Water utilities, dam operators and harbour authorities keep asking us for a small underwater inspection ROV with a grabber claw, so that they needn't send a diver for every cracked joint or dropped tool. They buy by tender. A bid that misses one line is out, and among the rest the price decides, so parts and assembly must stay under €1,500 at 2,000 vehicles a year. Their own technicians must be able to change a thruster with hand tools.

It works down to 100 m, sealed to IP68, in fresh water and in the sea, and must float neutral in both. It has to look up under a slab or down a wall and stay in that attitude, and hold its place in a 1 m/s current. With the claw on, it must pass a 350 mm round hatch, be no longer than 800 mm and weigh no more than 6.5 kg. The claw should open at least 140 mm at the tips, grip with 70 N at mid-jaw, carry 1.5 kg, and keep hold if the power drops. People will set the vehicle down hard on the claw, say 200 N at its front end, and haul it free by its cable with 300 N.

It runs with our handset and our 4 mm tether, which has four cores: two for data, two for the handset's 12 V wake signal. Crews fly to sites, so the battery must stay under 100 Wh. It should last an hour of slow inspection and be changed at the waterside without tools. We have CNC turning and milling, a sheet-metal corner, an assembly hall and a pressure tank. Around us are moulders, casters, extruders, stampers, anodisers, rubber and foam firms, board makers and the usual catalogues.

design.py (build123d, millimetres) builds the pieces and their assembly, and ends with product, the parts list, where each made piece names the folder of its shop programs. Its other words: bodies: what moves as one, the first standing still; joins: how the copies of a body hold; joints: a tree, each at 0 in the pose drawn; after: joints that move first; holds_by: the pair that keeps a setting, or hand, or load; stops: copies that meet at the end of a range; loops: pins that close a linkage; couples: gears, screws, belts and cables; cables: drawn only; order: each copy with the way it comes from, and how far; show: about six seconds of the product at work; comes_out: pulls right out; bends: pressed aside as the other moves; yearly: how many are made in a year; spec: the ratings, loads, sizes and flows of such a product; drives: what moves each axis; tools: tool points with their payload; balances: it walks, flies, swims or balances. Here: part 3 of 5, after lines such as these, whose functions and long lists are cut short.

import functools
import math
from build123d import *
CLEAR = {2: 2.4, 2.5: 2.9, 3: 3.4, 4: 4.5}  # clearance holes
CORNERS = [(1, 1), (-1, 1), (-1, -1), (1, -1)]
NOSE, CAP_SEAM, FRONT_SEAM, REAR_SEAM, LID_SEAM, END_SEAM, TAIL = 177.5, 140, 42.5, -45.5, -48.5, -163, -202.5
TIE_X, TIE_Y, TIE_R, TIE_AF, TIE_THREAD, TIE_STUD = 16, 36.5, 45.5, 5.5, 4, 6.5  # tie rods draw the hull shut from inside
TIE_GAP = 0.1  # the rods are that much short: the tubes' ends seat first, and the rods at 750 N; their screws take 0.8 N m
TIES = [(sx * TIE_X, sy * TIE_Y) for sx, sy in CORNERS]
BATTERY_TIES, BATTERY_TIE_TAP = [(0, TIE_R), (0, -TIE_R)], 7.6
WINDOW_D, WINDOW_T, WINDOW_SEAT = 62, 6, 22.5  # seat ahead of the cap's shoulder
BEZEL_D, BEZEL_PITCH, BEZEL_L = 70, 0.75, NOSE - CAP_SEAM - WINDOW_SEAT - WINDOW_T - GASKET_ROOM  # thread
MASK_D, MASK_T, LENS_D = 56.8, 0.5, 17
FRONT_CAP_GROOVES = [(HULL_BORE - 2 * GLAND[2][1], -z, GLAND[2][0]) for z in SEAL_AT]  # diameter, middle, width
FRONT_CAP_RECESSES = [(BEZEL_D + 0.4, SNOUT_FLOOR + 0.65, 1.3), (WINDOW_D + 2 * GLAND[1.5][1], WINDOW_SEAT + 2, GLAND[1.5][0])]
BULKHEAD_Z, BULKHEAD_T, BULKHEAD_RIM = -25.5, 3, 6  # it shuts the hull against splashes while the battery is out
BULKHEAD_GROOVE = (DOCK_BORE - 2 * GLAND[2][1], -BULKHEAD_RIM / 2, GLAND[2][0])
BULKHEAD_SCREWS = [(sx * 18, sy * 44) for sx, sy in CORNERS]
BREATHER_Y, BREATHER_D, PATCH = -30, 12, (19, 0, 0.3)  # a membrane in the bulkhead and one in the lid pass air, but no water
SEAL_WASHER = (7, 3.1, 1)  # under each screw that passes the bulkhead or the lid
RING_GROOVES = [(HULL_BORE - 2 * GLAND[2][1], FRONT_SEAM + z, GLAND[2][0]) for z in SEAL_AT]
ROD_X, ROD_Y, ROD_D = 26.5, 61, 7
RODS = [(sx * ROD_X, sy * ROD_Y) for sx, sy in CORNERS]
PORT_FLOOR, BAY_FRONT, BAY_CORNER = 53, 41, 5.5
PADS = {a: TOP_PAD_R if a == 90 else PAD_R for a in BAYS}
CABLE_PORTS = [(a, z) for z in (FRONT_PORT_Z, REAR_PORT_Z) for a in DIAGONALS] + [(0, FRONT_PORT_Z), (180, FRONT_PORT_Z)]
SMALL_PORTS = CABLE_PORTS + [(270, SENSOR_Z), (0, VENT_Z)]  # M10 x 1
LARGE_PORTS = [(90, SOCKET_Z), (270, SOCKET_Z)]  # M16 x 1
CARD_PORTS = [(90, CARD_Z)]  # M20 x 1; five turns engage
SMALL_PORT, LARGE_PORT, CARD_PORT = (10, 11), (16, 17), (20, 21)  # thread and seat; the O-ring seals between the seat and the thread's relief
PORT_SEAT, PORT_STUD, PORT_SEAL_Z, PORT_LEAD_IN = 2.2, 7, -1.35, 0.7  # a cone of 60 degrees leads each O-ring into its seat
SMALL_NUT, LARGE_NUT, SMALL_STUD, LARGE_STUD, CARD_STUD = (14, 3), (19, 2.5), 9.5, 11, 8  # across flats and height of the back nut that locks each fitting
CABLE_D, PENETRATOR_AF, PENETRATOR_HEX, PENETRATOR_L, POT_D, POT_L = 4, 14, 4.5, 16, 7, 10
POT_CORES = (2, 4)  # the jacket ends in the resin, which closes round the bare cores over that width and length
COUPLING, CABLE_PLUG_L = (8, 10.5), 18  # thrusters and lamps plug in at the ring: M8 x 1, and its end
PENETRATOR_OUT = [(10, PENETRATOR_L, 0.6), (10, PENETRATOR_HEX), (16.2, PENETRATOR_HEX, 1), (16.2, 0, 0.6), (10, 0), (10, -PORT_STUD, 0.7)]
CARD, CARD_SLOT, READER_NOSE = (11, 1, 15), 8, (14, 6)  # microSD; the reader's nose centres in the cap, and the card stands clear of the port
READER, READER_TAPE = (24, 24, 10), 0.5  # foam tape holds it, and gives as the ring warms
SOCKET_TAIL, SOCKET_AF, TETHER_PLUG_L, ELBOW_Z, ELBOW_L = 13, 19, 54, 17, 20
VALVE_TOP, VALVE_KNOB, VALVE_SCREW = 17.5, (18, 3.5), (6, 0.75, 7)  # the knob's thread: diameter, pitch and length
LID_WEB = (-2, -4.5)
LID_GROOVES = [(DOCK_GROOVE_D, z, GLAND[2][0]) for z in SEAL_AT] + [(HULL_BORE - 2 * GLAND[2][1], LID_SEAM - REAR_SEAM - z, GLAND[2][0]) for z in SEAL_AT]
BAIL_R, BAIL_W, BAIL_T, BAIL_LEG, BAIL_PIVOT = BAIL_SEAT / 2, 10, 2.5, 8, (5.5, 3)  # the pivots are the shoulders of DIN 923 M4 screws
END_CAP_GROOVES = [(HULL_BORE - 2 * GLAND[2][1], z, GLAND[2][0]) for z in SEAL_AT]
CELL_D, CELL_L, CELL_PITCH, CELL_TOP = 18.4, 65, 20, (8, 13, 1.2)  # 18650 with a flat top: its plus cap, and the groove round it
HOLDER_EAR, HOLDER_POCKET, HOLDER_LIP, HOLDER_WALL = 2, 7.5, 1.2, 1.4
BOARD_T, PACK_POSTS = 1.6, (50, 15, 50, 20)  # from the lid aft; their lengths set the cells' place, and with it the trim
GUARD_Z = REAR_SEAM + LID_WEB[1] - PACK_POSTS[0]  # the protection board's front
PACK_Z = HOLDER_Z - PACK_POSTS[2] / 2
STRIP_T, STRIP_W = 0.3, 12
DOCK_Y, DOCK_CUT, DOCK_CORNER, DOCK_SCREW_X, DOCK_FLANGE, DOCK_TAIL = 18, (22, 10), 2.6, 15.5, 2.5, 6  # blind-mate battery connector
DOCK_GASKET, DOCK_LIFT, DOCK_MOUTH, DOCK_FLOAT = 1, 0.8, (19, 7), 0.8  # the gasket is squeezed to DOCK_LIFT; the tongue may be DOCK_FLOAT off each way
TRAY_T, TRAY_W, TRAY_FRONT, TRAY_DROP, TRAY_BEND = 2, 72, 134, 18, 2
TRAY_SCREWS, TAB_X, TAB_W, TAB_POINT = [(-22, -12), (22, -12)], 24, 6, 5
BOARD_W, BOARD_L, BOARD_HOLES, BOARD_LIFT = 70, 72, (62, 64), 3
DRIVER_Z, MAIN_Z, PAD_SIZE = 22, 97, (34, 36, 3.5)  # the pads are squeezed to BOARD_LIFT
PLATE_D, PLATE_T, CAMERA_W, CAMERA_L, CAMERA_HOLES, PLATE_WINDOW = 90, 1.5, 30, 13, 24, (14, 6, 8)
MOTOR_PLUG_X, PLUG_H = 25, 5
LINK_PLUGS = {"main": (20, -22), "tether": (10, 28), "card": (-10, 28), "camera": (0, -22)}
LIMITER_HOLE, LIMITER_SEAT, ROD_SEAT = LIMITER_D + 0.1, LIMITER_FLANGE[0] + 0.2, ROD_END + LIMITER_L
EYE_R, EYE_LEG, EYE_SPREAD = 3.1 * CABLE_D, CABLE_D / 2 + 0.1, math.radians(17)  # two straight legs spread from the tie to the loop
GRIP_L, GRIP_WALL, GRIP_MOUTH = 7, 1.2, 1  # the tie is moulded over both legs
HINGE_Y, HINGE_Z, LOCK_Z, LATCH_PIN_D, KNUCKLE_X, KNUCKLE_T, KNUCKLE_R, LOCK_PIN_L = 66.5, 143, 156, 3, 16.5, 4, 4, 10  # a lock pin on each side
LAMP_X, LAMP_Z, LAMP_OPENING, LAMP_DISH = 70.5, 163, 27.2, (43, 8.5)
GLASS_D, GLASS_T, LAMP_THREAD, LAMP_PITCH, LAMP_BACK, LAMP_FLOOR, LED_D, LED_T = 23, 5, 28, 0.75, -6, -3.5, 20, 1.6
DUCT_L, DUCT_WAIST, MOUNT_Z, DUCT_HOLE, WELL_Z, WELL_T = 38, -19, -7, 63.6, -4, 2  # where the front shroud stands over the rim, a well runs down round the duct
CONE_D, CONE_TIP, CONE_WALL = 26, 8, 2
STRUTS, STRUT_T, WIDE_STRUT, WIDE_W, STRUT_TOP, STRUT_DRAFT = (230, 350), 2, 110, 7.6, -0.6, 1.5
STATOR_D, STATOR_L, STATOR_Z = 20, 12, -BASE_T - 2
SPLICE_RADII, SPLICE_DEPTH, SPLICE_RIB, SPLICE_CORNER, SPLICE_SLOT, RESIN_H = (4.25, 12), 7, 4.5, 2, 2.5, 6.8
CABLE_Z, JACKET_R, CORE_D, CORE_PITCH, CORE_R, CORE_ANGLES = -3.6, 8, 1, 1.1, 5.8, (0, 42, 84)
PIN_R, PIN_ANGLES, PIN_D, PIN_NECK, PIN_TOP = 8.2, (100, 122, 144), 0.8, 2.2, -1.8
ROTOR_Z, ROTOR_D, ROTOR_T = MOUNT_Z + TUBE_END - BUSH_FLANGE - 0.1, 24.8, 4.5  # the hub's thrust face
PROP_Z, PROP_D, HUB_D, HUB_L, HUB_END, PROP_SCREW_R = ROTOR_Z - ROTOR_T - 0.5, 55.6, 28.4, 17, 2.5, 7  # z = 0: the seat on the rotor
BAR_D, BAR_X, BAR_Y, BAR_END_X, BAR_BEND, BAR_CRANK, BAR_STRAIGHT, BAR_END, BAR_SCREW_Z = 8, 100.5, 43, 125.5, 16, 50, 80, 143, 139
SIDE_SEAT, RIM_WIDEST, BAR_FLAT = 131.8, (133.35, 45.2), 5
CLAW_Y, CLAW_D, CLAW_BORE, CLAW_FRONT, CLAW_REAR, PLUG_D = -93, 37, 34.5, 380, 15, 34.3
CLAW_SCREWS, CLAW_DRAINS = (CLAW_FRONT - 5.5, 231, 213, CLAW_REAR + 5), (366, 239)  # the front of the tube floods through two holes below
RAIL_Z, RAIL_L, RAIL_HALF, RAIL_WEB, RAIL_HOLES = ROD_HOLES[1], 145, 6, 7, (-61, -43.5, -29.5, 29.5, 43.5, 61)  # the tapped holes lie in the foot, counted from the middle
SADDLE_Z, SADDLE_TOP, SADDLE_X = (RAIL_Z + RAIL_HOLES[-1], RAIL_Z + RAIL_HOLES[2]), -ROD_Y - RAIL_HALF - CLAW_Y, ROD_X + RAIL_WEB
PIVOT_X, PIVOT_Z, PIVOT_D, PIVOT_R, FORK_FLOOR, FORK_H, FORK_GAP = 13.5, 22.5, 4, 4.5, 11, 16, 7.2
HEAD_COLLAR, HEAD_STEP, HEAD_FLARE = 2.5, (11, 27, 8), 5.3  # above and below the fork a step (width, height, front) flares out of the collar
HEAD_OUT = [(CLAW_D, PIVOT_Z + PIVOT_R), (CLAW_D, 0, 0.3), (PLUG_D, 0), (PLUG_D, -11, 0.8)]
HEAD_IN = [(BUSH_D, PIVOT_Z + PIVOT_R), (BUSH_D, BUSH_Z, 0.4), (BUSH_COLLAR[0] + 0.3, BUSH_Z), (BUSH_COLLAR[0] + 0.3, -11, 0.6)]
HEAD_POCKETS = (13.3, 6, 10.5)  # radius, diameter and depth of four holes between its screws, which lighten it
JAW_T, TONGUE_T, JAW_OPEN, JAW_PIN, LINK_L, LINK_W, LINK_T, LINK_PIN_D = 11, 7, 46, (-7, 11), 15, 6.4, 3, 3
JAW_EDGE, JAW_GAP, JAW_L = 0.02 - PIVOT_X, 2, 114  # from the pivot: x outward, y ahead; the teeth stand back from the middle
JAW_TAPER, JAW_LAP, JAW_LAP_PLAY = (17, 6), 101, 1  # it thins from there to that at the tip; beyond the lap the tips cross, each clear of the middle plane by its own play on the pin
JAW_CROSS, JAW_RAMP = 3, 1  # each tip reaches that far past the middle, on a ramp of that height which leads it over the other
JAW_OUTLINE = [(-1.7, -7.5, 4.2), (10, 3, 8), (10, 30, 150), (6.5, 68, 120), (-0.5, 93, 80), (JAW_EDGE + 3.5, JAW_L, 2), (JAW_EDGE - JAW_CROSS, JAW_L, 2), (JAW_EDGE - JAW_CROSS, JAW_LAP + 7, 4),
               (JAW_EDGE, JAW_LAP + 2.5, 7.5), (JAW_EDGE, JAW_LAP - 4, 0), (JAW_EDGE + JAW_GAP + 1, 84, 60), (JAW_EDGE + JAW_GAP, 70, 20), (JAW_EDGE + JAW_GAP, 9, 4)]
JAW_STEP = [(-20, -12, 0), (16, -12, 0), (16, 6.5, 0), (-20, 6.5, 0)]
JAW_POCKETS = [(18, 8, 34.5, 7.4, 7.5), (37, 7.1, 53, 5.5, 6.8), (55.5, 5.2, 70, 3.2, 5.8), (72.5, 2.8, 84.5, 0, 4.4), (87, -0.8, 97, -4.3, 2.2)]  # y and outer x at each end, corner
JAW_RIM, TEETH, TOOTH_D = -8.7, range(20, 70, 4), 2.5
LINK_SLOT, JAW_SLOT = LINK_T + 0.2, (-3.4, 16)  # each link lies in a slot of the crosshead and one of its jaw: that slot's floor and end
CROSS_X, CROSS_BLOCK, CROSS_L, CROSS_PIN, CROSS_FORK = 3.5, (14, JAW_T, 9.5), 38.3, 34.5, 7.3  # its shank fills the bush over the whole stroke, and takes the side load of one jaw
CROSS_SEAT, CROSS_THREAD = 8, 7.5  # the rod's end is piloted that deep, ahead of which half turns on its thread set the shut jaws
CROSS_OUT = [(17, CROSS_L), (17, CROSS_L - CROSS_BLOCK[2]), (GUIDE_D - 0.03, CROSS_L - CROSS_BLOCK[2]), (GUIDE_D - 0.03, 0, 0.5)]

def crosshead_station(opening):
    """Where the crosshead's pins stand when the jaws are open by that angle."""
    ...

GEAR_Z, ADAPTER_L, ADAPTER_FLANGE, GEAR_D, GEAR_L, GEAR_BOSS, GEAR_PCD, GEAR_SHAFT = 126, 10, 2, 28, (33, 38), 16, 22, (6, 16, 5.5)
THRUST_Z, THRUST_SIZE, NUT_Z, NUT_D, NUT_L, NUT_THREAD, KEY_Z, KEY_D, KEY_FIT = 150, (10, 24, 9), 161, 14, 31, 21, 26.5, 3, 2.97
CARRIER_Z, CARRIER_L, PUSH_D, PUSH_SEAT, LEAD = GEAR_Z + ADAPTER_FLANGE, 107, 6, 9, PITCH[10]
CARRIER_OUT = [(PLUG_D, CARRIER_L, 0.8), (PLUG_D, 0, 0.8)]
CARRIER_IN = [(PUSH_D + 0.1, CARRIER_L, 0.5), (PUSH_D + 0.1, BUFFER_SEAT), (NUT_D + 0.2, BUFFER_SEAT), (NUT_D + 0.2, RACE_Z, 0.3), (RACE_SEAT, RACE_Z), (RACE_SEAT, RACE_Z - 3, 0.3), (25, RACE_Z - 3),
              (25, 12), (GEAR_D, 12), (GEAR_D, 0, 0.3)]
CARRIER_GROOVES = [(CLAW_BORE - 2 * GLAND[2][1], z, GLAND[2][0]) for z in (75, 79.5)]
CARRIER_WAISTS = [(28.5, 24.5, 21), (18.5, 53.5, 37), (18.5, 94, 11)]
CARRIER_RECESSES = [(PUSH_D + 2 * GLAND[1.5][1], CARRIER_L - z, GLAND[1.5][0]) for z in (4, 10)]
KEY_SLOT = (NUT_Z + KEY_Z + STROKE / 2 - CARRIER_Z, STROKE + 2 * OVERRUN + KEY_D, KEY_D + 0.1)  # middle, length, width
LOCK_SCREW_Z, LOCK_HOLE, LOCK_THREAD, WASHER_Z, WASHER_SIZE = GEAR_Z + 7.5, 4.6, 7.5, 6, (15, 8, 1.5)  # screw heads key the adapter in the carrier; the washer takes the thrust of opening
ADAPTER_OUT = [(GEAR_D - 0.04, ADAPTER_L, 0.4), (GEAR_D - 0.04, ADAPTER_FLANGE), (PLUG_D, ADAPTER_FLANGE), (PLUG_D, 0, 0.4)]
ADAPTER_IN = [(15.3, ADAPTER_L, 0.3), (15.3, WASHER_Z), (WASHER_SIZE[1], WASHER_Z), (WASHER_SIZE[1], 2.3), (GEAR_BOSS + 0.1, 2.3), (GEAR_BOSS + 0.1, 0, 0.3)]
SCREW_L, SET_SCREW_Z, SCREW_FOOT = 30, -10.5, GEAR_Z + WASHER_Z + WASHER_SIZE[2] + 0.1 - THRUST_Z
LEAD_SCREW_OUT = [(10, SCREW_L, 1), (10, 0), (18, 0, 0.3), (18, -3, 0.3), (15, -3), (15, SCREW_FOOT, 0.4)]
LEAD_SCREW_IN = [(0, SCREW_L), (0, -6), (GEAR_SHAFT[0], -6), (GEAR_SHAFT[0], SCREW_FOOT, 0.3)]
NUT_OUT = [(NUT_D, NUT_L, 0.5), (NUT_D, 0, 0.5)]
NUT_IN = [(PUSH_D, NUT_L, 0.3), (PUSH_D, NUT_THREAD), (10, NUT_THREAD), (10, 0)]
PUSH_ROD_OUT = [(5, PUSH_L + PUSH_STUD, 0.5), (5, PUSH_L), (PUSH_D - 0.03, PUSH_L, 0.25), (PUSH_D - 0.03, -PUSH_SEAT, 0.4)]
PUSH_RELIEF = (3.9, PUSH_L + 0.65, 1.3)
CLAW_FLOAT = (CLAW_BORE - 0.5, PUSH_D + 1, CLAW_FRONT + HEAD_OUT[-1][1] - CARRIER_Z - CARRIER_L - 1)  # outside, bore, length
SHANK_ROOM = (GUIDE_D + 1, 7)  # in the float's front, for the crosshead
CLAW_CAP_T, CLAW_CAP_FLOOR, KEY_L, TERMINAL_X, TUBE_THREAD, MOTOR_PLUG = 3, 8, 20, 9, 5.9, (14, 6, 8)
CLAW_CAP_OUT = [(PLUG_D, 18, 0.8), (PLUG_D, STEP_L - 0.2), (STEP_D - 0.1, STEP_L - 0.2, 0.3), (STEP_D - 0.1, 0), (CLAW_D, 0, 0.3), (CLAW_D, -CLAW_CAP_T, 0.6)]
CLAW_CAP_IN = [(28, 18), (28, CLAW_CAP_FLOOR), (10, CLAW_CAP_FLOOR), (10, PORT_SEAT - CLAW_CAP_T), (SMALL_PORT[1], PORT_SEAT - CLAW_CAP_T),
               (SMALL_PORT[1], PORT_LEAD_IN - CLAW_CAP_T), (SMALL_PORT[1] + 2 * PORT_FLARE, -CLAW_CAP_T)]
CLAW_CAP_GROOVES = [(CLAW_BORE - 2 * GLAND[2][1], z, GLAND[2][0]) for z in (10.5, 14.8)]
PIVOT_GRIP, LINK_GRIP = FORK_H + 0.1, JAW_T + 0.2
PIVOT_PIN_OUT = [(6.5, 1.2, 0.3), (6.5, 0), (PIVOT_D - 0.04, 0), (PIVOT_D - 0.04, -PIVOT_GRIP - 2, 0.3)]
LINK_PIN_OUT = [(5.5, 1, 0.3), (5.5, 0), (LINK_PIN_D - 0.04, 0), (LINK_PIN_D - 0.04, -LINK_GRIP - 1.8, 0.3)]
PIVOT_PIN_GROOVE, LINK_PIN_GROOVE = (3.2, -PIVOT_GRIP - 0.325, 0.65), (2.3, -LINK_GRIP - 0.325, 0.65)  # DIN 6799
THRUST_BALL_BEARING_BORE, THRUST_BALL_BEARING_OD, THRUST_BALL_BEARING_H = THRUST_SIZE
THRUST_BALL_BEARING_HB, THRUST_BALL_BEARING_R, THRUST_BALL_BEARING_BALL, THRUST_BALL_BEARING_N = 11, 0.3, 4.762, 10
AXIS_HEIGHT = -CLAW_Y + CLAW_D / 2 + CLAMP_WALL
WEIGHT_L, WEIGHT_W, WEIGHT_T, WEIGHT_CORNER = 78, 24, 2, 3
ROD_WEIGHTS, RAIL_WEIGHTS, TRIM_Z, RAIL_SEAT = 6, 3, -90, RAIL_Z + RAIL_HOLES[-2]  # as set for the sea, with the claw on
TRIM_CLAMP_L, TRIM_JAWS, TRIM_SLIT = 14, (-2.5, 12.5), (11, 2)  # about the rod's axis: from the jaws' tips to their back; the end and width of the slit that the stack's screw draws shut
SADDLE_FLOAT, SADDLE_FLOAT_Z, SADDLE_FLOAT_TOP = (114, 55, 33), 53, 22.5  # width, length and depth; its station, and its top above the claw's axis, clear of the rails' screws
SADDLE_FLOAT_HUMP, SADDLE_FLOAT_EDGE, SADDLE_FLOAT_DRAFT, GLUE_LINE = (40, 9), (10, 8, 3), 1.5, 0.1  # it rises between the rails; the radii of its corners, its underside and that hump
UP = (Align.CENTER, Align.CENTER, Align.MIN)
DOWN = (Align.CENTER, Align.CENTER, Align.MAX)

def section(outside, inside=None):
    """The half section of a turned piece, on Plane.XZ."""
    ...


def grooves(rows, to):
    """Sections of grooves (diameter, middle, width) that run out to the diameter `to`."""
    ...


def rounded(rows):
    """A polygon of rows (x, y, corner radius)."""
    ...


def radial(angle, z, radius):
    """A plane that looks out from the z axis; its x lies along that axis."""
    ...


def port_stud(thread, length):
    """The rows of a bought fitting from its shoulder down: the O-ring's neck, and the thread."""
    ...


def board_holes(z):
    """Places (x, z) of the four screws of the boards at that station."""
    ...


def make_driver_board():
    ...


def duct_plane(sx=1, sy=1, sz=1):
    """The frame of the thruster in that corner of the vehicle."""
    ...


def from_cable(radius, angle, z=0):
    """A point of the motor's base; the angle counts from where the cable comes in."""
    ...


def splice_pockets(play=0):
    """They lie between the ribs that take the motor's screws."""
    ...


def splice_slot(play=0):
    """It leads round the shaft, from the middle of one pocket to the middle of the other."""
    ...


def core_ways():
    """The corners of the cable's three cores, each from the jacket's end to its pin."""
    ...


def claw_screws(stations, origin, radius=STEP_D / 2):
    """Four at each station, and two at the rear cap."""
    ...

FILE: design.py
def make_claw_float():
    """It fills the flooded front of the tube."""
    with BuildPart() as block:
        outside, bore, length = CLAW_FLOAT
        room, floor = SHANK_ROOM[0], length - SHANK_ROOM[1]
        revolve(section([(outside, length), (outside, 0)], [(room, length), (room, floor), (bore, floor - 0.3 * (room - bore)), (bore, 0)]))
    return block.part


def fork_gap():
    """What is milled away between and round the ears, seen from above."""
    inner, front = PIVOT_X - PIVOT_R, PIVOT_Z + PIVOT_R
    with BuildSketch(Plane.XZ) as gap:
        with Locations((0, FORK_FLOOR)):
            RectangleRounded(2 * inner, 40, 2.6, align=(Align.CENTER, Align.MIN))
        with Locations((0, PIVOT_Z)):
            Rectangle(CLAW_D + 10, front, align=(Align.CENTER, Align.MIN))
            with GridLocations(2 * (inner + CLAW_D / 2) / 2, 0, 2, 1):
                SlotOverall(CLAW_D / 2 - inner, 2 * PIVOT_R, mode=Mode.SUBTRACT)
    return gap.sketch


def head_steps():
    """Seen from ahead: the fork's plate, and the step above and below it."""
    with BuildSketch() as plan:
        Rectangle(CLAW_D + 2, FORK_H)
        Rectangle(*HEAD_STEP[:2])
        fillet([v for v in plan.vertices() if abs(v.X) < CLAW_D / 2 and abs(v.Y) < FORK_H / 2 + 0.1], HEAD_FLARE)
    return plan.sketch


def make_claw_head():
    with BuildPart() as head:
        revolve(section(HEAD_OUT, HEAD_IN))
        with BuildSketch(Plane.XY.offset(HEAD_COLLAR)):
            Circle(CLAW_D)
            add(head_steps(), mode=Mode.SUBTRACT)
        extrude(amount=CLAW_D, mode=Mode.SUBTRACT)
        with Locations((0, 0, HEAD_STEP[2])), GridLocations(0, FORK_H + CLAW_D, 1, 2):
            Box(CLAW_D, CLAW_D, CLAW_D, align=UP, mode=Mode.SUBTRACT)
        with Locations((0, 0, FORK_FLOOR)):
            Box(CLAW_D, FORK_GAP, CLAW_D, align=UP, mode=Mode.SUBTRACT)
        extrude(fork_gap(), FORK_H, both=True, mode=Mode.SUBTRACT)
        with Locations(Plane.XZ), Locations((0, PIVOT_Z)), GridLocations(2 * PIVOT_X, 0, 2, 1):
            Cylinder(PIVOT_D / 2, CLAW_D, mode=Mode.SUBTRACT)
        with Locations(*claw_screws(CLAW_SCREWS[:1], CLAW_FRONT)):
            Hole(3 / 2, TUBE_THREAD)  # M3
        with Locations((0, 0, HEAD_OUT[-1][1])), PolarLocations(HEAD_POCKETS[0], 4, 45):
            Cylinder(HEAD_POCKETS[1] / 2, HEAD_POCKETS[2], align=UP, mode=Mode.SUBTRACT)
    return head.part


def jaw_pockets():
    return [rounded([(JAW_RIM, y0, r), (x0, y0, r), (x1, y1, r), (JAW_RIM, y1, r)]) for y0, x0, y1, x1, r in JAW_POCKETS]


def jaw_face(y):
    """How far each face stands from the middle, on the tapered length."""
    start, tip = JAW_TAPER
    return (JAW_T - (JAW_T - tip) * (y - start) / (JAW_L - start)) / 2


def jaw_lap():
    return rounded([(-24, JAW_LAP, 0), (6, JAW_LAP, 0), (6, JAW_L + 4, 0), (-24, JAW_L + 4, 0)])


def jaw_ramp():
    """The section of the lead-in under a tip's leading edge."""
    edge = JAW_EDGE - JAW_CROSS
    return Plane.XZ.offset(-JAW_LAP) * rounded([(edge, JAW_LAP_PLAY, 0), (JAW_EDGE, JAW_LAP_PLAY, 0), (edge, JAW_LAP_PLAY + JAW_RAMP, 0)])


def jaw_slot():
    floor, end = JAW_SLOT
    with BuildSketch(Plane.YZ.offset(floor)) as slot:
        with Locations(((end - 10) / 2, 0)):
            SlotOverall(end + 10, LINK_SLOT)
    return slot.sketch


@functools.cache
def make_jaw():
    """About its pivot; both jaws are this piece, one turned over."""
    side = [(-10, JAW_T / 2), (JAW_TAPER[0], JAW_T / 2), (JAW_L + 1, jaw_face(JAW_L + 1))]
    with BuildPart() as jaw:
        extrude(rounded(JAW_OUTLINE), JAW_T / 2, both=True)
        with BuildSketch(Plane.YZ):
            Polygon(*[(y, -z) for y, z in side], *side[::-1], align=None)
        extrude(amount=CLAW_D, both=True, mode=Mode.INTERSECT)
        extrude(Pos(0, 0, JAW_LAP_PLAY) * jaw_lap(), -JAW_T, mode=Mode.SUBTRACT)
        extrude(jaw_ramp(), JAW_L - JAW_LAP, dir=(0, 1, 0), mode=Mode.SUBTRACT)
        for pocket in jaw_pockets():
            extrude(pocket, JAW_T, both=True, mode=Mode.SUBTRACT)
        for way in (1, -1):
            extrude(Pos(0, 0, way * TONGUE_T / 2) * rounded(JAW_STEP), way * JAW_T, mode=Mode.SUBTRACT)
        extrude(jaw_slot(), -PIVOT_X, mode=Mode.SUBTRACT)
        with Locations(*[(JAW_EDGE + JAW_GAP, y) for y in TEETH]):
            Hole(TOOTH_D / 2)
        Hole(PIVOT_D / 2)
        with Locations(JAW_PIN):
            Hole(LINK_PIN_D / 2)
    return jaw.part


@functools.cache
def make_link():
    with BuildPart() as link:
        with BuildSketch():
            with Locations((LINK_L / 2, 0)):
                SlotCenterToCenter(LINK_L, LINK_W)
                with GridLocations(LINK_L, 0, 2, 1):
                    Circle(LINK_PIN_D / 2, mode=Mode.SUBTRACT)
        extrude(amount=LINK_T)
    return link.part


def cross_block():
    with BuildSketch() as plan:
        RectangleRounded(*CROSS_BLOCK[:2], 1.5)
    return plan.sketch


def make_crosshead():
    with BuildPart() as crosshead:
        revolve(section(CROSS_OUT))
        extrude(cross_block(), CROSS_L, mode=Mode.INTERSECT)
        with Locations((0, 0, CROSS_L)):
            Box(CLAW_D, LINK_SLOT, CROSS_FORK, align=DOWN, mode=Mode.SUBTRACT)
        with Locations(Plane.XZ), Locations((0, CROSS_PIN)), GridLocations(2 * CROSS_X, 0, 2, 1):
            Hole(LINK_PIN_D / 2)
        with Locations(Plane.XY.reverse()):
            CounterBoreHole(5 / 2, PUSH_D / 2, CROSS_SEAT, CROSS_SEAT + CROSS_THREAD)  # M5
            Cone(PUSH_D / 2, PUSH_D / 2 + 0.4, 0.4, align=DOWN, mode=Mode.SUBTRACT)
    return crosshead.part


@functools.cache
def make_pivot_pin():
    with BuildPart() as pin:
        revolve(section(PIVOT_PIN_OUT))
        revolve(grooves([PIVOT_PIN_GROOVE], 5), mode=Mode.SUBTRACT)
    return pin.part


@functools.cache
def make_link_pin():
    with BuildPart() as pin:
        revolve(section(LINK_PIN_OUT))
        revolve(grooves([LINK_PIN_GROOVE], 5), mode=Mode.SUBTRACT)
    return pin.part


def make_push_rod():
    with BuildPart() as rod:
        revolve(section(PUSH_ROD_OUT))
        revolve(grooves([PUSH_RELIEF], 6), mode=Mode.SUBTRACT)
        with Locations(radial(0, KEY_Z - NUT_L, 0)):
            Cylinder(KEY_D / 2, 2 * PUSH_D, mode=Mode.SUBTRACT)
    return rod.part


def make_drive_nut():
    with BuildPart() as nut:
        revolve(section(NUT_OUT, NUT_IN))
        with Locations(radial(0, KEY_Z, 0)):
            Cylinder(KEY_FIT / 2, 2 * NUT_D, mode=Mode.SUBTRACT)
    return nut.part


def make_lead_screw():
    with BuildPart() as screw:
        revolve(section(LEAD_SCREW_OUT, LEAD_SCREW_IN))
        with Locations(radial(0, SET_SCREW_Z, 0)):
            Cylinder(4 / 2, 10, align=UP, mode=Mode.SUBTRACT)  # M4
    return screw.part


def key_slot(angle):
    with BuildSketch(radial(angle, KEY_SLOT[0], NUT_D / 2 - 1)) as slot:
        SlotOverall(*KEY_SLOT[1:])
    return slot.sketch


def make_carrier():
    """It seals the tube and the push rod, and holds the thrust bearing; its slots keep the nut from turning."""
    with BuildPart() as carrier:
        revolve(section(CARRIER_OUT, CARRIER_IN))
        revolve(grooves(CARRIER_GROOVES + CARRIER_WAISTS, CLAW_D), mode=Mode.SUBTRACT)
        revolve(grooves(CARRIER_RECESSES, 6), mode=Mode.SUBTRACT)
        for angle in (0, 180):
            extrude(key_slot(angle), CLAW_D / 2, mode=Mode.SUBTRACT)
        with Locations(*claw_screws(CLAW_SCREWS[1:3], CARRIER_Z)):
            Hole(3 / 2, TUBE_THREAD)  # M3
        with Locations(*claw_screws([LOCK_SCREW_Z], CARRIER_Z)):
            Hole(LOCK_HOLE / 2, 5)
    return carrier.part


def make_motor_adapter():
    with BuildPart() as adapter:
        revolve(section(ADAPTER_OUT, ADAPTER_IN))
        with PolarLocations(GEAR_PCD / 2, 4, 45):
            Hole(CLEAR[3] / 2)
        with Locations(*claw_screws([LOCK_SCREW_Z], GEAR_Z, GEAR_D / 2)):
            Hole(2.5 / 2, LOCK_THREAD)  # M2.5, through the wall
    return adapter.part


def make_claw_cap():
    with BuildPart() as cap:
        revolve(section(CLAW_CAP_OUT, CLAW_CAP_IN))
        revolve(grooves(CLAW_CAP_GROOVES, CLAW_D), mode=Mode.SUBTRACT)
        with Locations(*claw_screws(CLAW_SCREWS[3:], CLAW_REAR)):
            Hole(3 / 2, TUBE_THREAD)  # M3
    return cap.part


# ================================================================ Trim
@functools.cache
def make_trim_weight():
    with BuildPart() as weight:
        with BuildSketch():
            RectangleRounded(WEIGHT_W, WEIGHT_L, WEIGHT_CORNER)
            with GridLocations(0, 2 * SADDLE_X, 1, 2):
                Circle(CLEAR[3] / 2, mode=Mode.SUBTRACT)
        extrude(amount=WEIGHT_T)
    return weight.part


def trim_clamp_profile():
    """About the axis of the rod; it is pushed on from outboard."""
    with BuildSketch() as outline:
        with Locations((sum(TRIM_JAWS) / 2, 0)):
            RectangleRounded(TRIM_JAWS[1] - TRIM_JAWS[0], 2 * RAIL_HALF, 1)
        with Locations((-ROD_D / 2, 0)):
            SlotCenterToCenter(ROD_D, ROD_D, mode=Mode.SUBTRACT)
        SlotOverall(2 * TRIM_SLIT[0], TRIM_SLIT[1], mode=Mode.SUBTRACT)
    return outline.sketch


def trim_clamp_hole():
    return Plane((RAIL_WEB, -RAIL_HALF, 0), z_dir=(0, -1, 0))


@functools.cache
def make_trim_clamp():
    with BuildPart() as clamp:
        extrude(trim_clamp_profile(), TRIM_CLAMP_L / 2, both=True)
        with Locations(trim_clamp_hole()):
            CounterBoreHole(3 / 2, CLEAR[3] / 2, RAIL_HALF)  # M3 in the upper jaw
    return clamp.part


def make_saddle_float():
    """About the claw's axis; it straddles the tube between the rear saddle and the rails' weights."""
    (width, length, depth), (corner, belly, crown) = SADDLE_FLOAT, SADDLE_FLOAT_EDGE
    top, seat = Plane.XZ.offset(-SADDLE_FLOAT_TOP), CLAW_D / 2 + GLUE_LINE
    with BuildPart() as block:
        with BuildSketch(top):
            RectangleRounded(width, length, corner)
        extrude(amount=depth, taper=SADDLE_FLOAT_DRAFT)
        fillet(block.faces().sort_by(Axis.Y)[0].edges(), belly)
        with BuildSketch(top):
            RectangleRounded(SADDLE_FLOAT_HUMP[0], length - 2 * crown, corner / 2)
        extrude(amount=-SADDLE_FLOAT_HUMP[1], taper=SADDLE_FLOAT_DRAFT)
        fillet(block.faces().sort_by(Axis.Y)[-1].edges(), crown)
        with BuildSketch():
            Circle(seat)
            Trapezoid(2 * seat + 2 * depth * math.tan(math.radians(SADDLE_FLOAT_DRAFT)), depth, 90 - SADDLE_FLOAT_DRAFT, align=(Align.CENTER, Align.MAX))
        extrude(amount=length, both=True, mode=Mode.SUBTRACT)
    return block.part


# ================================================================ Bought parts
@functools.cache
def make_socket_screw(d, length):
    """ISO 4762."""
    head, key = {2: (3.8, 1.5), 2.5: (4.5, 2), 3: (5.5, 2.5)}[d]
    with BuildPart() as screw:
        revolve(section([(head, d, 0.25), (head, 0), (d, 0), (d, -length, 0.3)]))
        with BuildSketch(Plane.XY.offset(d)):
            RegularPolygon(key / 2, 6, major_radius=False)
        extrude(amount=-0.55 * d, mode=Mode.SUBTRACT)
    return screw.part


@functools.cache
def make_button_screw(length):
    """ISO 7380, M3."""
    with BuildPart() as screw:
        revolve(section([(2.6, 1.65), (4.6, 1.1, -2), (5.7, 0.3), (5.7, 0), (3, 0), (3, -length, 0.3)]))
        with BuildSketch(Plane.XY.offset(1.65)):
            RegularPolygon(1, 6, major_radius=False)
        extrude(amount=-1.1, mode=Mode.SUBTRACT)
    return screw.part


@functools.cache
def make_pan_screw(d, length):
    """Cross-recessed: ISO 7045 in M2.5 and M3, or thread-forming in 2.2 and 2.9."""
    head, high, tip = {2.2: (4.2, 1.83, (0.4, 1.76)), 2.5: (5, 2.1, (1.9, 0.3)), 2.9: (5.5, 2.41, (0.6, 2.32)), 3: (5.6, 2.4, (2.3, 0.35))}[d]
    with BuildPart() as screw:
        revolve(section([(head, high, -0.5 * high), (head, 0), (d, 0), (d, tip[1] - length), (tip[0], -length)]))
        with Locations((0, 0, high)), PolarLocations(0, 2, angular_range=180):
            Box(0.55 * head, 0.6, high, mode=Mode.SUBTRACT)
    return screw.part


@functools.cache
def make_hexagon(length, stud=0):
    """An M3 pillar, 5.5 across flats."""
    with BuildPart() as post:
        with BuildSketch():
            RegularPolygon(TIE_AF / 2, 6, major_radius=False)
        extrude(amount=length)
        if stud:
            Cylinder(3 / 2, length + stud, align=UP)
        else:
            with Locations((0, 0, length)):
                Cylinder(3 / 2, 8, align=DOWN, mode=Mode.SUBTRACT)
        Cylinder(3 / 2, 8, align=UP, mode=Mode.SUBTRACT)
    return post.part


@functools.cache
def make_lock_nut():
    """ISO 10511, M3."""
    with BuildPart() as nut:
        add(make_hexagon(2.4))
        revolve(section([(5.2, 4, -0.4), (5.2, 2.4)], [(3, 4), (3, 2.4)]))
    return nut.part


@functools.cache
def make_shoulder_screw():
    """DIN 923, M4; its shoulder seats on z = 0."""
    d, length = BAIL_PIVOT
    with BuildPart() as screw:
        revolve(section([(8.5, length + 2.4, -0.6), (8.5, length), (d, length), (d, 0), (4, 0), (4, -6, 0.4)]))
        with Locations((0, 0, length + 2.4)):
            Box(9, 1.2, 2.4, mode=Mode.SUBTRACT)
    return screw.part


def make_set_screw():
    with BuildPart() as screw:
        revolve(section([(4, 0), (4, -5, 0.45)]))
        with BuildSketch():
            RegularPolygon(1, 6, major_radius=False)
        extrude(amount=-2, mode=Mode.SUBTRACT)
    return screw.part


@functools.cache
def make_e_clip(groove, outside):
    """DIN 6799; it is open toward +x."""
    with BuildPart() as clip:
        with BuildSketch():
            Circle(outside / 2)
            Circle(groove / 2, mode=Mode.SUBTRACT)
            Rectangle(outside, 0.84 * groove, align=(Align.MIN, Align.CENTER), mode=Mode.SUBTRACT)
        extrude(amount=0.6)
    return clip.part


@functools.cache
def make_dowel(d, length):
    with BuildPart() as pin:
        revolve(section([(d, length, d / 10), (d, 0, d / 10)]))
    return pin.part


@functools.cache
def make_o_ring(bore, cord):
    with BuildPart() as ring:
        Torus((bore + cord) / 2, cord / 2)
    return ring.part


@functools.cache
def make_round(outside, bore, length):
    """A spacer, a washer, a gasket or a glass."""
    with BuildPart() as plain:
        revolve(section([(outside, length), (outside, 0)], [(bore, length), (bore, 0)]))
    return plain.part


@functools.cache
def make_potting():
    """The resin in a lamp or in the claw's penetrator."""
    cores, bare = POT_CORES
    with BuildPart() as resin:
        revolve(section([(POT_D - 0.04, POT_L), (POT_D - 0.04, 0)], [(CABLE_D, POT_L), (CABLE_D, bare), (cores, bare), (cores, 0)]))
    return resin.part


@functools.cache
def make_motor_potting():
    """The resin in a motor's base, round the jacket's end, the cores and the stator's pins."""
    with BuildPart() as resin:
        extrude(Pos(0, 0, -SPLICE_DEPTH) * (splice_pockets(0.02) + splice_slot(0.02)), RESIN_H)
        with Locations(radial(WIDE_STRUT, CABLE_Z, JACKET_R)):
            Cylinder(CABLE_D / 2, CONE_D, align=UP, mode=Mode.SUBTRACT)
        with Locations(*[from_cable(PIN_R, angle, PIN_TOP) for angle in PIN_ANGLES]):
            Cylinder(PIN_D / 2 + 0.02, SPLICE_DEPTH, align=DOWN, mode=Mode.SUBTRACT)
        for corners in core_ways():
            with BuildLine() as way:
                FilletPolyline(*corners, radius=3.1 * CORE_D)
            with BuildSketch(Plane(way.wire() @ 0, z_dir=way.wire() % 0)):
                Circle(CORE_D / 2)
            sweep(mode=Mode.SUBTRACT)
    return resin.part


@functools.cache
def make_bush(bore, outside, length, flange, thick):
    """Its flange lies on z = 0."""
    with BuildPart() as bush:
        revolve(section([(flange, thick), (flange, 0), (outside, 0), (outside, thick - length, 0.2)], [(bore, thick), (bore, thick - length)]))
    return bush.part


@functools.cache
def make_stator():
    """Nine wound teeth, potted; the necks of its three solder pins stop the holes in the motor's base."""
    with BuildPart() as stator:
        revolve(section([(19, 1.5, -0.8), (19, 0), (STATOR_D, 0), (STATOR_D, -STATOR_L), (19, -STATOR_L), (19, -STATOR_L - 1.5, -0.8)], [(10.5, 1.5), (10.5, 0), (8, 0), (8, -STATOR_L), (10.5, -STATOR_L), (10.5, -STATOR_L - 1.5)]))
        with Locations((0, 0, -STATOR_L / 2)), PolarLocations(STATOR_D / 2, 9):
            Box(0.8, 1.6, STATOR_L, mode=Mode.SUBTRACT)
        with Locations(*[from_cable(PIN_R, angle) for angle in PIN_ANGLES]):
            Cylinder(PIN_NECK / 2, -SPLICE_DEPTH - STATOR_Z, align=UP)
            Cylinder(PIN_D / 2, PIN_TOP - STATOR_Z, align=UP)
    return stator.part


@functools.cache
def make_magnet_ring():
    """Twelve coated magnets in their iron ring; z = 0 is the shoulder on the rotor's hub."""
    low = MOUNT_Z + STATOR_Z - STATOR_L - ROTOR_Z + 3
    with BuildPart() as ring:
        revolve(section([(ROTOR_D, low + STATOR_L + 1, 0.3), (ROTOR_D, 0)], [(23, low + STATOR_L + 1), (23, low + STATOR_L), (STATOR_D + 0.6, low + STATOR_L), (STATOR_D + 0.6, low), (23, low), (23, 0)]))
    return ring.part


@functools.cache
def make_cell():
    """The kind for welded packs: no button, and both ends are nickel-plated steel."""
    cap, crimp, groove = CELL_TOP
    with BuildPart() as cell:
        revolve(section([(cap, CELL_L, 0.3), (cap, CELL_L - groove), (crimp, CELL_L - groove), (crimp, CELL_L), (CELL_D, CELL_L, 0.4), (CELL_D, 0, 0.4)]))
    return cell.part


@functools.cache
def make_cell_strip(columns, rows):
    """Nickel strip with a dimple over each cell."""
    with BuildPart() as strip:
        with BuildSketch(Plane.XY.offset(HOLDER_LIP)):
            RectangleRounded((columns - 1) * CELL_PITCH + STRIP_W, (rows - 1) * CELL_PITCH + STRIP_W, 2)
            if rows > 1:
                Rectangle(CELL_PITCH - STRIP_W, CELL_PITCH - STRIP_W, mode=Mode.SUBTRACT)
        extrude(amount=STRIP_T)
        with GridLocations(CELL_PITCH, CELL_PITCH, columns, rows):
            Cone(2.6, 3.6, HOLDER_LIP, align=UP)
            with Locations((0, 0, STRIP_T)):
                Cone(2.6 - STRIP_T, 3.6 - STRIP_T, HOLDER_LIP, align=UP, mode=Mode.SUBTRACT)
    return strip.part


def make_thermistor():
    with BuildPart() as bead:
        Box(2, 4, 10)
        fillet(bead.edges().filter_by(Axis.X), 1.5)
    return bead.part


def dock_flange():
    with BuildSketch() as flange:
        RectangleRounded(2 * DOCK_SCREW_X + 9, DOCK_CUT[1] + 5, 3)
        with GridLocations(2 * DOCK_SCREW_X, 0, 2, 1):
            Circle(CLEAR[3] / 2, mode=Mode.SUBTRACT)
    return flange.sketch


@functools.cache
def make_dock_gasket():
    with BuildPart() as gasket:
        with BuildSketch():
            add(dock_flange())
            RectangleRounded(*DOCK_CUT, DOCK_CORNER, mode=Mode.SUBTRACT)
        extrude(amount=DOCK_GASKET)
    return gasket.part


def make_dock(socket):
    """One half of the blind-mate battery connector, with floating contacts and a lead-in; the wall lies at z = 0."""
    with BuildPart() as half:
        extrude(Pos(0, 0, DOCK_LIFT) * dock_flange(), DOCK_FLANGE)
        with BuildSketch(Plane.XY.offset(-DOCK_TAIL)):
            RectangleRounded(DOCK_CUT[0] - 0.4, DOCK_CUT[1] - 0.4, DOCK_CORNER)
        extrude(amount=DOCK_TAIL + (12 if socket else 6.8))
        with BuildSketch(Plane.XY.offset(6)):
            RectangleRounded(*[size - (0 if socket else 2 * DOCK_FLOAT) for size in DOCK_MOUTH], 2)
        extrude(amount=6.5, mode=Mode.SUBTRACT if socket else Mode.ADD)
        tip = half.faces().sort_by(Axis.Z)[-1]
        chamfer((tip.inner_wires()[0] if socket else tip).edges(), 0.6 if socket else 1)
    return half.part


def make_window():
    with BuildPart() as glass:
        revolve(section([(WINDOW_D, WINDOW_T, 0.3), (WINDOW_D, 0, 0.5)]))
    return glass.part


def make_camera():
    front = WINDOW_SEAT - 0.7
    with BuildPart() as camera:
        with BuildSketch():
            RectangleRounded(CAMERA_W, CAMERA_W, 3)
        extrude(amount=CAMERA_L)
        revolve(section([(7, front), (8, front - 0.8), (12, front - 0.8), (13, front), (LENS_D, front, 0.4), (LENS_D, CAMERA_L)]))
        with GridLocations(CAMERA_HOLES, CAMERA_HOLES, 2, 2):
            Cylinder(2 / 2, 5, align=UP, mode=Mode.SUBTRACT)  # M2
    return camera.part


def make_video_module():
    with BuildPart() as module:
        add(make_driver_board())
        with Locations((0, 2, BOARD_T)):
            Box(34, 30, 2.5, align=UP)  # the processor's heat sink
            with GridLocations(4, 0, 9, 1):
                Box(1, 30, 9, align=UP)
        with Locations((0, 0, BOARD_T)), Locations(*LINK_PLUGS.values()):
            Box(12, 5, PLUG_H, align=UP)
    return module.part


@functools.cache
def make_thermal_pad():
    with BuildPart() as pad:
        Box(*PAD_SIZE, align=UP)
    return pad.part


@functools.cache
def make_led():
    with BuildPart() as led:
        Cylinder(LED_D / 2, LED_T, align=UP)
        Box(5, 5, LED_T + 1.3, align=UP)
        with Locations((6.3, 2.4, LED_T)):
            Box(0.8, 1.6, 0.7, align=UP)  # the thermistor
        with Locations((LED_D / 2 - 0.5, 0)):
            Hole(2)  # the three leads come up to their pads
    return led.part


@functools.cache
def make_reflector():
    with BuildPart() as reflector:
        revolve(section([(LED_D + 0.2, -LAMP_FLOOR - LED_T - 0.1), (LED_D + 0.2, 0)], [(LED_D - 1, -LAMP_FLOOR - LED_T - 0.1), (LED_D - 2, 1.2), (0, 1.2), (0, 0)]))
        Box(5.4, 5.4, 3, mode=Mode.SUBTRACT)
        with Locations((LED_D / 2, 0)):
            Box(9, 7, 1.6, mode=Mode.SUBTRACT)  # clear of the leads
    return reflector.part


def make_depth_sensor():
    with BuildPart() as sensor:
        revolve(section([(7, 7), (20, 5.5, -1.5), (20, 0), *port_stud(SMALL_PORT[0], SMALL_STUD)], [(3, 7), (3, 4), (0, 4), (0, -SMALL_STUD)]))
        with Locations((0, 0, 2)), GridLocations(0, 23, 1, 2):
            Box(16, 5, 5, align=UP, mode=Mode.SUBTRACT)
    return sensor.part


@functools.cache
def make_back_nut(d, across, height):
    with BuildPart() as nut:
        with BuildSketch():
            RegularPolygon(across / 2, 6, major_radius=False)
            Circle(d / 2, mode=Mode.SUBTRACT)
        extrude(amount=height)
    return nut.part


def make_relief_valve():
    """Its poppet lies inside the stem, out of any line's reach, and blows off through the four holes."""
    d, _, length = VALVE_SCREW
    with BuildPart() as valve:
        revolve(section([(11, VALVE_TOP), (11, 4), (16, 4, 0.6), (16, 0), *port_stud(SMALL_PORT[0], SMALL_STUD)],
                        [(d, VALVE_TOP), (d, VALVE_TOP - length - 1.5), (0, VALVE_TOP - length - 1.5), (0, 0), (5, 0), (5, -SMALL_STUD)]))
        with GridLocations(0, 19, 1, 2):
            Box(16, 5, 5, align=UP, mode=Mode.SUBTRACT)
        with Locations(*[radial(angle, 7, 5.5) for angle in range(0, 360, 90)]):
            Hole(1, 2.5)
    return valve.part


def make_valve_knob():
    """It is screwed down for the dive, so that a pull opens nothing; two turns out, it lets air pass for a change of the battery."""
    (d, height), (screw_d, _, length) = VALVE_KNOB, VALVE_SCREW
    with BuildPart() as knob:
        revolve(section([(d, height, -1), (d, 0, 1.5), (screw_d, 0), (screw_d, -length, 0.4)]))
    return knob.part


@functools.cache
def make_cable_socket():
    """Its tails' contacts are clicked into the board's plug once it is in the ring."""
    d, end = COUPLING
    with BuildPart() as socket:
        revolve(section([(d, end, 0.5), (d, PENETRATOR_HEX), *PENETRATOR_OUT[2:4], *port_stud(SMALL_PORT[0], SMALL_STUD)]))
        with BuildSketch():
            RegularPolygon(PENETRATOR_AF / 2, 6, major_radius=False)
        extrude(amount=end, both=True, mode=Mode.INTERSECT)
        with Locations((0, 0, end)), PolarLocations(1.8, 3):
            Hole(0.55, 5)
    return socket.part


@functools.cache
def make_cable_plug():
    """Moulded on the cable, with a ribbed boot; its nut passes the lamp's strap."""
    d, end = COUPLING
    with BuildPart() as plug:
        revolve(section([(6, CABLE_PLUG_L, -0.6), (8, end + 2), (9.8, end + 2, 0.6), (9.8, PENETRATOR_HEX, 0.3)], [(0, CABLE_PLUG_L), (0, end + 0.2), (d, end + 0.2), (d, PENETRATOR_HEX)]))
        revolve(grooves([(5.6, z, 0.7) for z in (end + 3.6, end + 5.4)], 9), mode=Mode.SUBTRACT)
    return plug.part


@functools.cache
def make_wet_socket():
    with BuildPart() as socket:
        revolve(section([(12, 11, 0.5), (12, 4), (21, 4, 0.6), (21, 0), *port_stud(LARGE_PORT[0], LARGE_STUD), (9, -LARGE_STUD), (9, -SOCKET_TAIL)]))
        with BuildSketch():
            RegularPolygon(SOCKET_AF / 2, 6, major_radius=False)
        extrude(amount=SOCKET_TAIL, both=True, mode=Mode.INTERSECT)  # a socket spanner holds it in its bay
        with Locations((0, 0, 11)), PolarLocations(2.5, 4, 45):
            Hole(0.6, 6)
    return socket.part


def coupling_nut(height):
    return section([(17, height, 1), (17, 4, 0.5)], [(0, height), (0, 11.2), (12, 11.2), (12, 4)])


def make_tether_plug():
    with BuildPart() as plug:
        revolve(coupling_nut(17))
        with PolarLocations(8.9, 12):
            Cylinder(0.9, 34, mode=Mode.SUBTRACT)
        with BuildSketch(Plane.XY.offset(17)):
            RectangleRounded(14, 11, 3)
        extrude(amount=TETHER_PLUG_L - 17)
        chamfer(plug.edges().group_by(Axis.Z)[-1], 1.2)
        with Locations((0, 0, 22)), GridLocations(3.2, 11, 3, 2):
            Box(1.6, 1.6, TETHER_PLUG_L - 28, align=UP, mode=Mode.SUBTRACT)  # ribs for the fingers
    return plug.part


def make_claw_plug():
    with BuildPart() as plug:
        revolve(coupling_nut(12.5))
        with PolarLocations(8.9, 12):
            Cylinder(0.9, 34, mode=Mode.SUBTRACT)
        revolve(section([(11, ELBOW_Z + 5, -3), (11, 12)]))
        with Locations(Plane((0, 0, ELBOW_Z), z_dir=(0, -1, 0))):
            Cone(4, 3.2, ELBOW_L, align=UP)
    return plug.part


def make_reader_tape():
    with BuildPart() as tape:
        with BuildSketch():
            Rectangle(*READER[:2])
            Circle(CARD_PORT[0] / 2 + 0.5, mode=Mode.SUBTRACT)
        extrude(amount=-READER_TAPE)
    return tape.part

def make_card_reader():
    """It lies on its tape in the ring's bore, with its nose and its card in the card cap."""
    with BuildPart() as reader:
        with Locations((0, 0, -READER_TAPE)):
            Box(*READER, align=DOWN)
        Cylinder(CARD_PORT[0] / 2 + 0.5, 6, mode=Mode.SUBTRACT)
        with Locations((0, 0, READER_NOSE[1])):
            Cylinder(READER_NOSE[0] / 2, READER_NOSE[1] + 3, align=DOWN)
            with Locations((0, 0, -CARD_SLOT)):
                Box(*CARD, align=UP)
    return reader.part


def make_motor_plug():
    """A keyed socket with its plug, on the floor of the claw's cap."""
    with BuildPart() as plug:
        Box(*MOTOR_PLUG, align=UP)
        fillet(plug.edges().filter_by(Axis.Z).group_by(Axis.Y)[-1], 1.5)
    return plug.part


def make_tether_tie():
    with BuildPart() as tie:
        with BuildSketch():
            SlotCenterToCenter(2 * EYE_LEG, CABLE_D + 2 * GRIP_WALL)
        extrude(amount=GRIP_L)
        fillet(tie.edges().filter_by(Plane.XY), 0.6)
        with GridLocations(2 * EYE_LEG, 0, 2, 1):
            Hole(CABLE_D / 2 + 0.05)
            Cone(CABLE_D / 2 + 0.3, CABLE_D / 2, GRIP_MOUTH, align=UP, mode=Mode.SUBTRACT)
    return tie.part


@functools.cache
def make_lock_pin():
    with BuildPart() as pin:
        revolve(section([(10, 10, -1.5), (10, 6, -1), (5, 5), (5, 0), (LATCH_PIN_D - 0.04, 0), (LATCH_PIN_D - 0.04, -LOCK_PIN_L, 0.5)]))
    return pin.part


def make_gear_motor():
    end = -sum(GEAR_L)
    with BuildPart() as motor:
        revolve(section([(GEAR_BOSS, 2), (GEAR_BOSS, 0), (GEAR_D, 0, 0.4), (GEAR_D, -GEAR_L[0]), (27.7, -GEAR_L[0]), (27.7, end, -0.8), (9, end), (9, end - 2)], [(6.2, 2), (6.2, -5), (0, -5), (0, end - 2)]))
        with PolarLocations(GEAR_PCD / 2, 4, 45):
            Cylinder(3 / 2, 5, align=DOWN, mode=Mode.SUBTRACT)  # M3
        with Locations((0, 0, end)), GridLocations(2 * TERMINAL_X, 0, 2, 1):
            Box(0.5, 2.5, 5, align=DOWN)
    return motor.part


def make_gear_shaft():
    d, length, flat = GEAR_SHAFT
    with BuildPart() as shaft:
        revolve(section([(d, length, 0.4), (d, -5)]))
        with Locations((flat, 0, length)):
            Box(d, d, 12, align=DOWN, mode=Mode.SUBTRACT)
    return shaft.part


def thrust_ball_bearing_helper(bore, outside):
    with BuildPart() as washer:
        Cylinder(outside / 2, (THRUST_BALL_BEARING_H - 0.55 * THRUST_BALL_BEARING_BALL) / 2, align=(Align.CENTER, Align.CENTER, Align.MIN))
        Cylinder(bore / 2, THRUST_BALL_BEARING_H, mode=Mode.SUBTRACT)
        fillet(washer.edges().filter_by(GeomType.CIRCLE).group_by(Axis.Z)[0], THRUST_BALL_BEARING_R)
        with Locations((0, 0, THRUST_BALL_BEARING_H / 2 + 0.02 * THRUST_BALL_BEARING_BALL - 0.02)):
            Torus((THRUST_BALL_BEARING_BORE + THRUST_BALL_BEARING_OD) / 4, 0.52 * THRUST_BALL_BEARING_BALL, mode=Mode.SUBTRACT)  # the groove that the balls run in
    return washer.part


def make_thrust_ball_bearing_housing_washer():
    return thrust_ball_bearing_helper(THRUST_BALL_BEARING_HB, THRUST_BALL_BEARING_OD)


def make_thrust_ball_bearing_balls():
    with BuildPart() as balls:
        Cylinder((THRUST_BALL_BEARING_BORE + THRUST_BALL_BEARING_OD) / 4 + 0.58 * THRUST_BALL_BEARING_BALL, 0.35 * THRUST_BALL_BEARING_BALL)  # the cage
        Cylinder((THRUST_BALL_BEARING_BORE + THRUST_BALL_BEARING_OD) / 4 - 0.58 * THRUST_BALL_BEARING_BALL, THRUST_BALL_BEARING_H, mode=Mode.SUBTRACT)
        with PolarLocations((THRUST_BALL_BEARING_BORE + THRUST_BALL_BEARING_OD) / 4, THRUST_BALL_BEARING_N):
            Sphere(THRUST_BALL_BEARING_BALL / 2)
    return Pos(0, 0, THRUST_BALL_BEARING_H / 2) * balls.part


def make_thrust_ball_bearing_shaft_washer():
    return Location((0, 0, THRUST_BALL_BEARING_H), (180, 0, 0)) * thrust_ball_bearing_helper(THRUST_BALL_BEARING_BORE, THRUST_BALL_BEARING_OD - 0.2)


# ================================================================ Where each copy sits
VEHICLE = Location((0, 0, AXIS_HEIGHT), (90, 0, 0))
OVER = Rot(180, 0, 0)
STERN = Rot(0, 180, 0)
CLAW = Pos(0, CLAW_Y, 0)
THRUSTERS = [(sx, sy, sz) for sz in (1, -1) for sx, sy in CORNERS]
RIGHT_HANDED = [math.prod(corner) > 0 for corner in THRUSTERS]
DUCTS = [duct_plane(*corner).location for corner in THRUSTERS]
MOTORS = [duct * Location((0, 0, MOUNT_Z), 0 if right else 180 - 2 * WIDE_STRUT) for duct, right in zip(DUCTS, RIGHT_HANDED)]
ROTORS = [duct * Pos(0, 0, ROTOR_Z) for duct in DUCTS]
PROPELLERS = [duct * Pos(0, 0, PROP_Z) for duct in DUCTS]
LAMPS = [Pos(sx * LAMP_X, 0, LAMP_Z) for sx in (1, -1)]
SLEEVES = [Plane((sx * BAR_X, sy * BAR_Y, 0), x_dir=(sx, 0, 0), z_dir=(0, 0, sx * sy)).location for sx, sy in CORNERS]
LATCH = STERN * Pos(0, HINGE_Y, HINGE_Z)
CLAW_GLAND = CLAW * Pos(0, 0, CLAW_REAR - CLAW_CAP_T) * OVER
DOCKS = [Pos(0, DOCK_Y, BULKHEAD_Z - BULKHEAD_T) * OVER, Pos(0, DOCK_Y, REAR_SEAM + LID_WEB[0])]
GUARD = Pos(0, 0, GUARD_Z - BOARD_T)
PACK = [Pos(0, 0, PACK_Z) * turn for turn in (Rot(), STERN)]
CLAMPS = [CLAW * Pos(0, 0, z) for z in SADDLE_Z]
RAILS = [Pos(x, y, RAIL_Z) * (Rot() if x > 0 else STERN) for x, y in RODS[2:]]
END_CAP = Pos(0, 0, END_SEAM)
JAWS = [Plane((sx * PIVOT_X, CLAW_Y, CLAW_FRONT + PIVOT_Z), x_dir=(sx, 0, 0), z_dir=(0, -sx, 0)).location for sx in (1, -1)]
CROSS_PINS = [Vector(sx * CROSS_X, CLAW_Y, crosshead_station(0)) for sx in (1, -1)]
JAW_PINS = [(jaw * Pos(*JAW_PIN)).position for jaw in JAWS]
BIGHT = Pos(0.4, 74.4, -128.7) * Rot(0, -9, 0) * Rot(-42.5, 0, 2.5)  # the tether's eye, slack round the cleat's neck


def port(angle, z):
    return radial(angle, z, PORT_FLOOR).location


def behind_port(angle, z):
    return radial(angle, z, PADS[angle]).location * OVER


def board(z, side):
    """A board above (1) or below (-1) the tray."""
    return Plane((0, side * (TRAY_T / 2 + BOARD_LIFT), z), x_dir=(side, 0, 0), z_dir=(0, side, 0)).location


def upright(point, height):
    """A pin of the claw, with its head that far above the point."""
    return Plane(Vector(point) + (0, height, 0), x_dir=(0, 0, 1), z_dir=(0, 1, 0)).location


def hanging(x, y, z):
    """A screw that is put up from below."""
    return Plane((x, y, z), z_dir=(0, -1, 0)).location


def stack(z, count):
    """Weights that hang under the trim clamps or the rails."""
    return [Plane((0, -ROD_Y - RAIL_HALF - k * WEIGHT_T, z), x_dir=(0, 0, 1), z_dir=(0, -1, 0)).location for k in range(count)]


def on(frames, *places):
    return [frame * (place if isinstance(place, Location) else Pos(*place)) for frame in frames for place in places]


def level(places, z, turn=Rot()):
    return [Pos(x, y, z) * turn for x, y in places]


def circle(radius, count, start, z, turn=Rot()):
    return [Pos(Vector(radius, 0, z).rotate(Axis.Z, start + 360 * k / count)) * turn for k in range(count)]


def seals(rows, z, frame=Pos()):
    return on([frame], *[(0, 0, z + row[1]) for row in rows])


CABLE_SOCKETS = [port(*place) for place in CABLE_PORTS]
SEALED = {"Bulkhead screw": level(BULKHEAD_SCREWS + TIES, BULKHEAD_Z - BULKHEAD_T, OVER),
          "Tray screw": level(TRAY_SCREWS, BULKHEAD_Z - BULKHEAD_T, OVER),
          "Dock screw": on(DOCKS, *[(sx * DOCK_SCREW_X, 0, DOCK_LIFT + DOCK_FLANGE) for sx in (1, -1)]),
          "Lid screw": level(TIES + BATTERY_TIES, REAR_SEAM + LID_WEB[0])}
ROD_SEATS = on([Rot(), STERN], *level(RODS, ROD_SEAT))
BAR_SEATS = [Plane((sx * SIDE_SEAT, sy * BAR_Y, sz * BAR_SCREW_Z), z_dir=(sx, 0, 0)).location for sx, sy, sz in THRUSTERS]
BOARD_POSTS = [upright((x, 0, z), TRAY_T / 2 + BOARD_LIFT) for station in (DRIVER_Z, MAIN_Z) for x, z in board_holes(station)]
BOARD_STACK = TRAY_T + 2 * BOARD_LIFT
LINK_PINS = [upright(pin, LINK_GRIP / 2) for pin in CROSS_PINS + JAW_PINS]
PIVOTS = [upright(jaw.position, FORK_H / 2) for jaw in JAWS]
ROD_STACK, RAIL_STACK = stack(TRIM_Z, ROD_WEIGHTS), stack(RAIL_SEAT, RAIL_WEIGHTS)
STACK_SCREWS = [(0, sy * SADDLE_X, WEIGHT_T) for sy in (1, -1)]
THRUST_PARTS = ("Thrust housing washer", "Thrust balls", "Thrust shaft washer")
PLACES = {
    # Hull
    "Middle ring": [Pos()],
    "Front tube": [Pos(0, 0, CAP_SEAM)],
    "Front cap": [Pos(0, 0, CAP_SEAM)],
    "Hull seal": seals(FRONT_CAP_GROOVES, CAP_SEAM) + seals(RING_GROOVES, 0) + seals(LID_GROOVES[2:], REAR_SEAM) + seals(END_CAP_GROOVES, END_SEAM),
    "Mask": [Pos(0, 0, CAP_SEAM + WINDOW_SEAT - 0.6)],
    "Window seal": seals(FRONT_CAP_RECESSES[1:], CAP_SEAM),
    "Window": [Pos(0, 0, CAP_SEAM + WINDOW_SEAT)],
    "Window gasket": [Pos(0, 0, CAP_SEAM + WINDOW_SEAT + WINDOW_T)],
    "Window ring": [Pos(0, 0, NOSE - BEZEL_L)],
    "Camera plate": [Pos(0, 0, CAP_SEAM - PLATE_T)],
    "Camera": [Pos(0, 0, CAP_SEAM)],
    "Camera screw": level([(sx * CAMERA_HOLES / 2, sy * CAMERA_HOLES / 2) for sx, sy in CORNERS], CAP_SEAM - PLATE_T, OVER),
    "Tie rod": level(TIES, BULKHEAD_Z + TIE_GAP),
    "Bulkhead": [Pos(0, 0, BULKHEAD_Z)],
    "Bulkhead seal": seals([BULKHEAD_GROOVE], BULKHEAD_Z),
    "Vent patch": [Pos(0, BREATHER_Y - DOCK_Y) * dock for dock in DOCKS],
    "Sealing washer": [seat for seats in SEALED.values() for seat in seats],
    **{name: on(seats, (0, 0, SEAL_WASHER[2])) for name, seats in SEALED.items()},
    "Tray": [Pos()],
    "Tray nut": level(TRAY_SCREWS, BULKHEAD_Z + TRAY_T),
    "Driver board": [board(DRIVER_Z, 1), board(DRIVER_Z, -1)],
    "Thermal pad": on([board(DRIVER_Z, 1), board(DRIVER_Z, -1), board(MAIN_Z, 1)], (0, 0, -BOARD_LIFT)),
    "Main board": [board(MAIN_Z, -1)],
    "Video module": [board(MAIN_Z, 1)],
    "Board spacer": on(BOARD_POSTS, (0, 0, -BOARD_LIFT)) + on(BOARD_POSTS, Pos(0, 0, BOARD_LIFT - BOARD_STACK) * OVER),
    "Board screw": on(BOARD_POSTS, (0, 0, BOARD_T)),
    "Board nut": on(BOARD_POSTS, Pos(0, 0, -BOARD_STACK - BOARD_T) * OVER),
    "Dock socket": DOCKS[:1],
    "Dock gasket": DOCKS,
    # Ports
    "Cable socket": CABLE_SOCKETS,
    "Cable plug": CABLE_SOCKETS,
    "Penetrator": [CLAW_GLAND],
    "Potting": on(LAMPS, Pos(0, 0, LAMP_FLOOR - 0.5) * OVER) + on([CLAW_GLAND], (0, 0, PENETRATOR_L - POT_L)),
    "Small port seal": on([port(*place) for place in SMALL_PORTS] + [CLAW_GLAND], (0, 0, PORT_SEAL_Z)),
    "Large port seal": on([port(*place) for place in LARGE_PORTS], (0, 0, PORT_SEAL_Z)),
    "Card seal": on([port(*CARD_PORTS[0])], (0, 0, PORT_SEAL_Z)),
    "Depth sensor": [port(*SMALL_PORTS[-2])],
    "Relief valve": [port(*SMALL_PORTS[-1])],
    "Valve knob": on([port(*SMALL_PORTS[-1])], (0, 0, VALVE_TOP)),
    "Wet socket": [port(*place) for place in LARGE_PORTS],
    "Small back nut": [behind_port(*place) for place in SMALL_PORTS],
    "Large back nut": [behind_port(*place) for place in LARGE_PORTS],
    "Tether plug": [port(*LARGE_PORTS[0])],
    "Claw plug": [port(*LARGE_PORTS[1]) * Rot(0, 0, -90)],
    "Card cap": [port(*CARD_PORTS[0])],
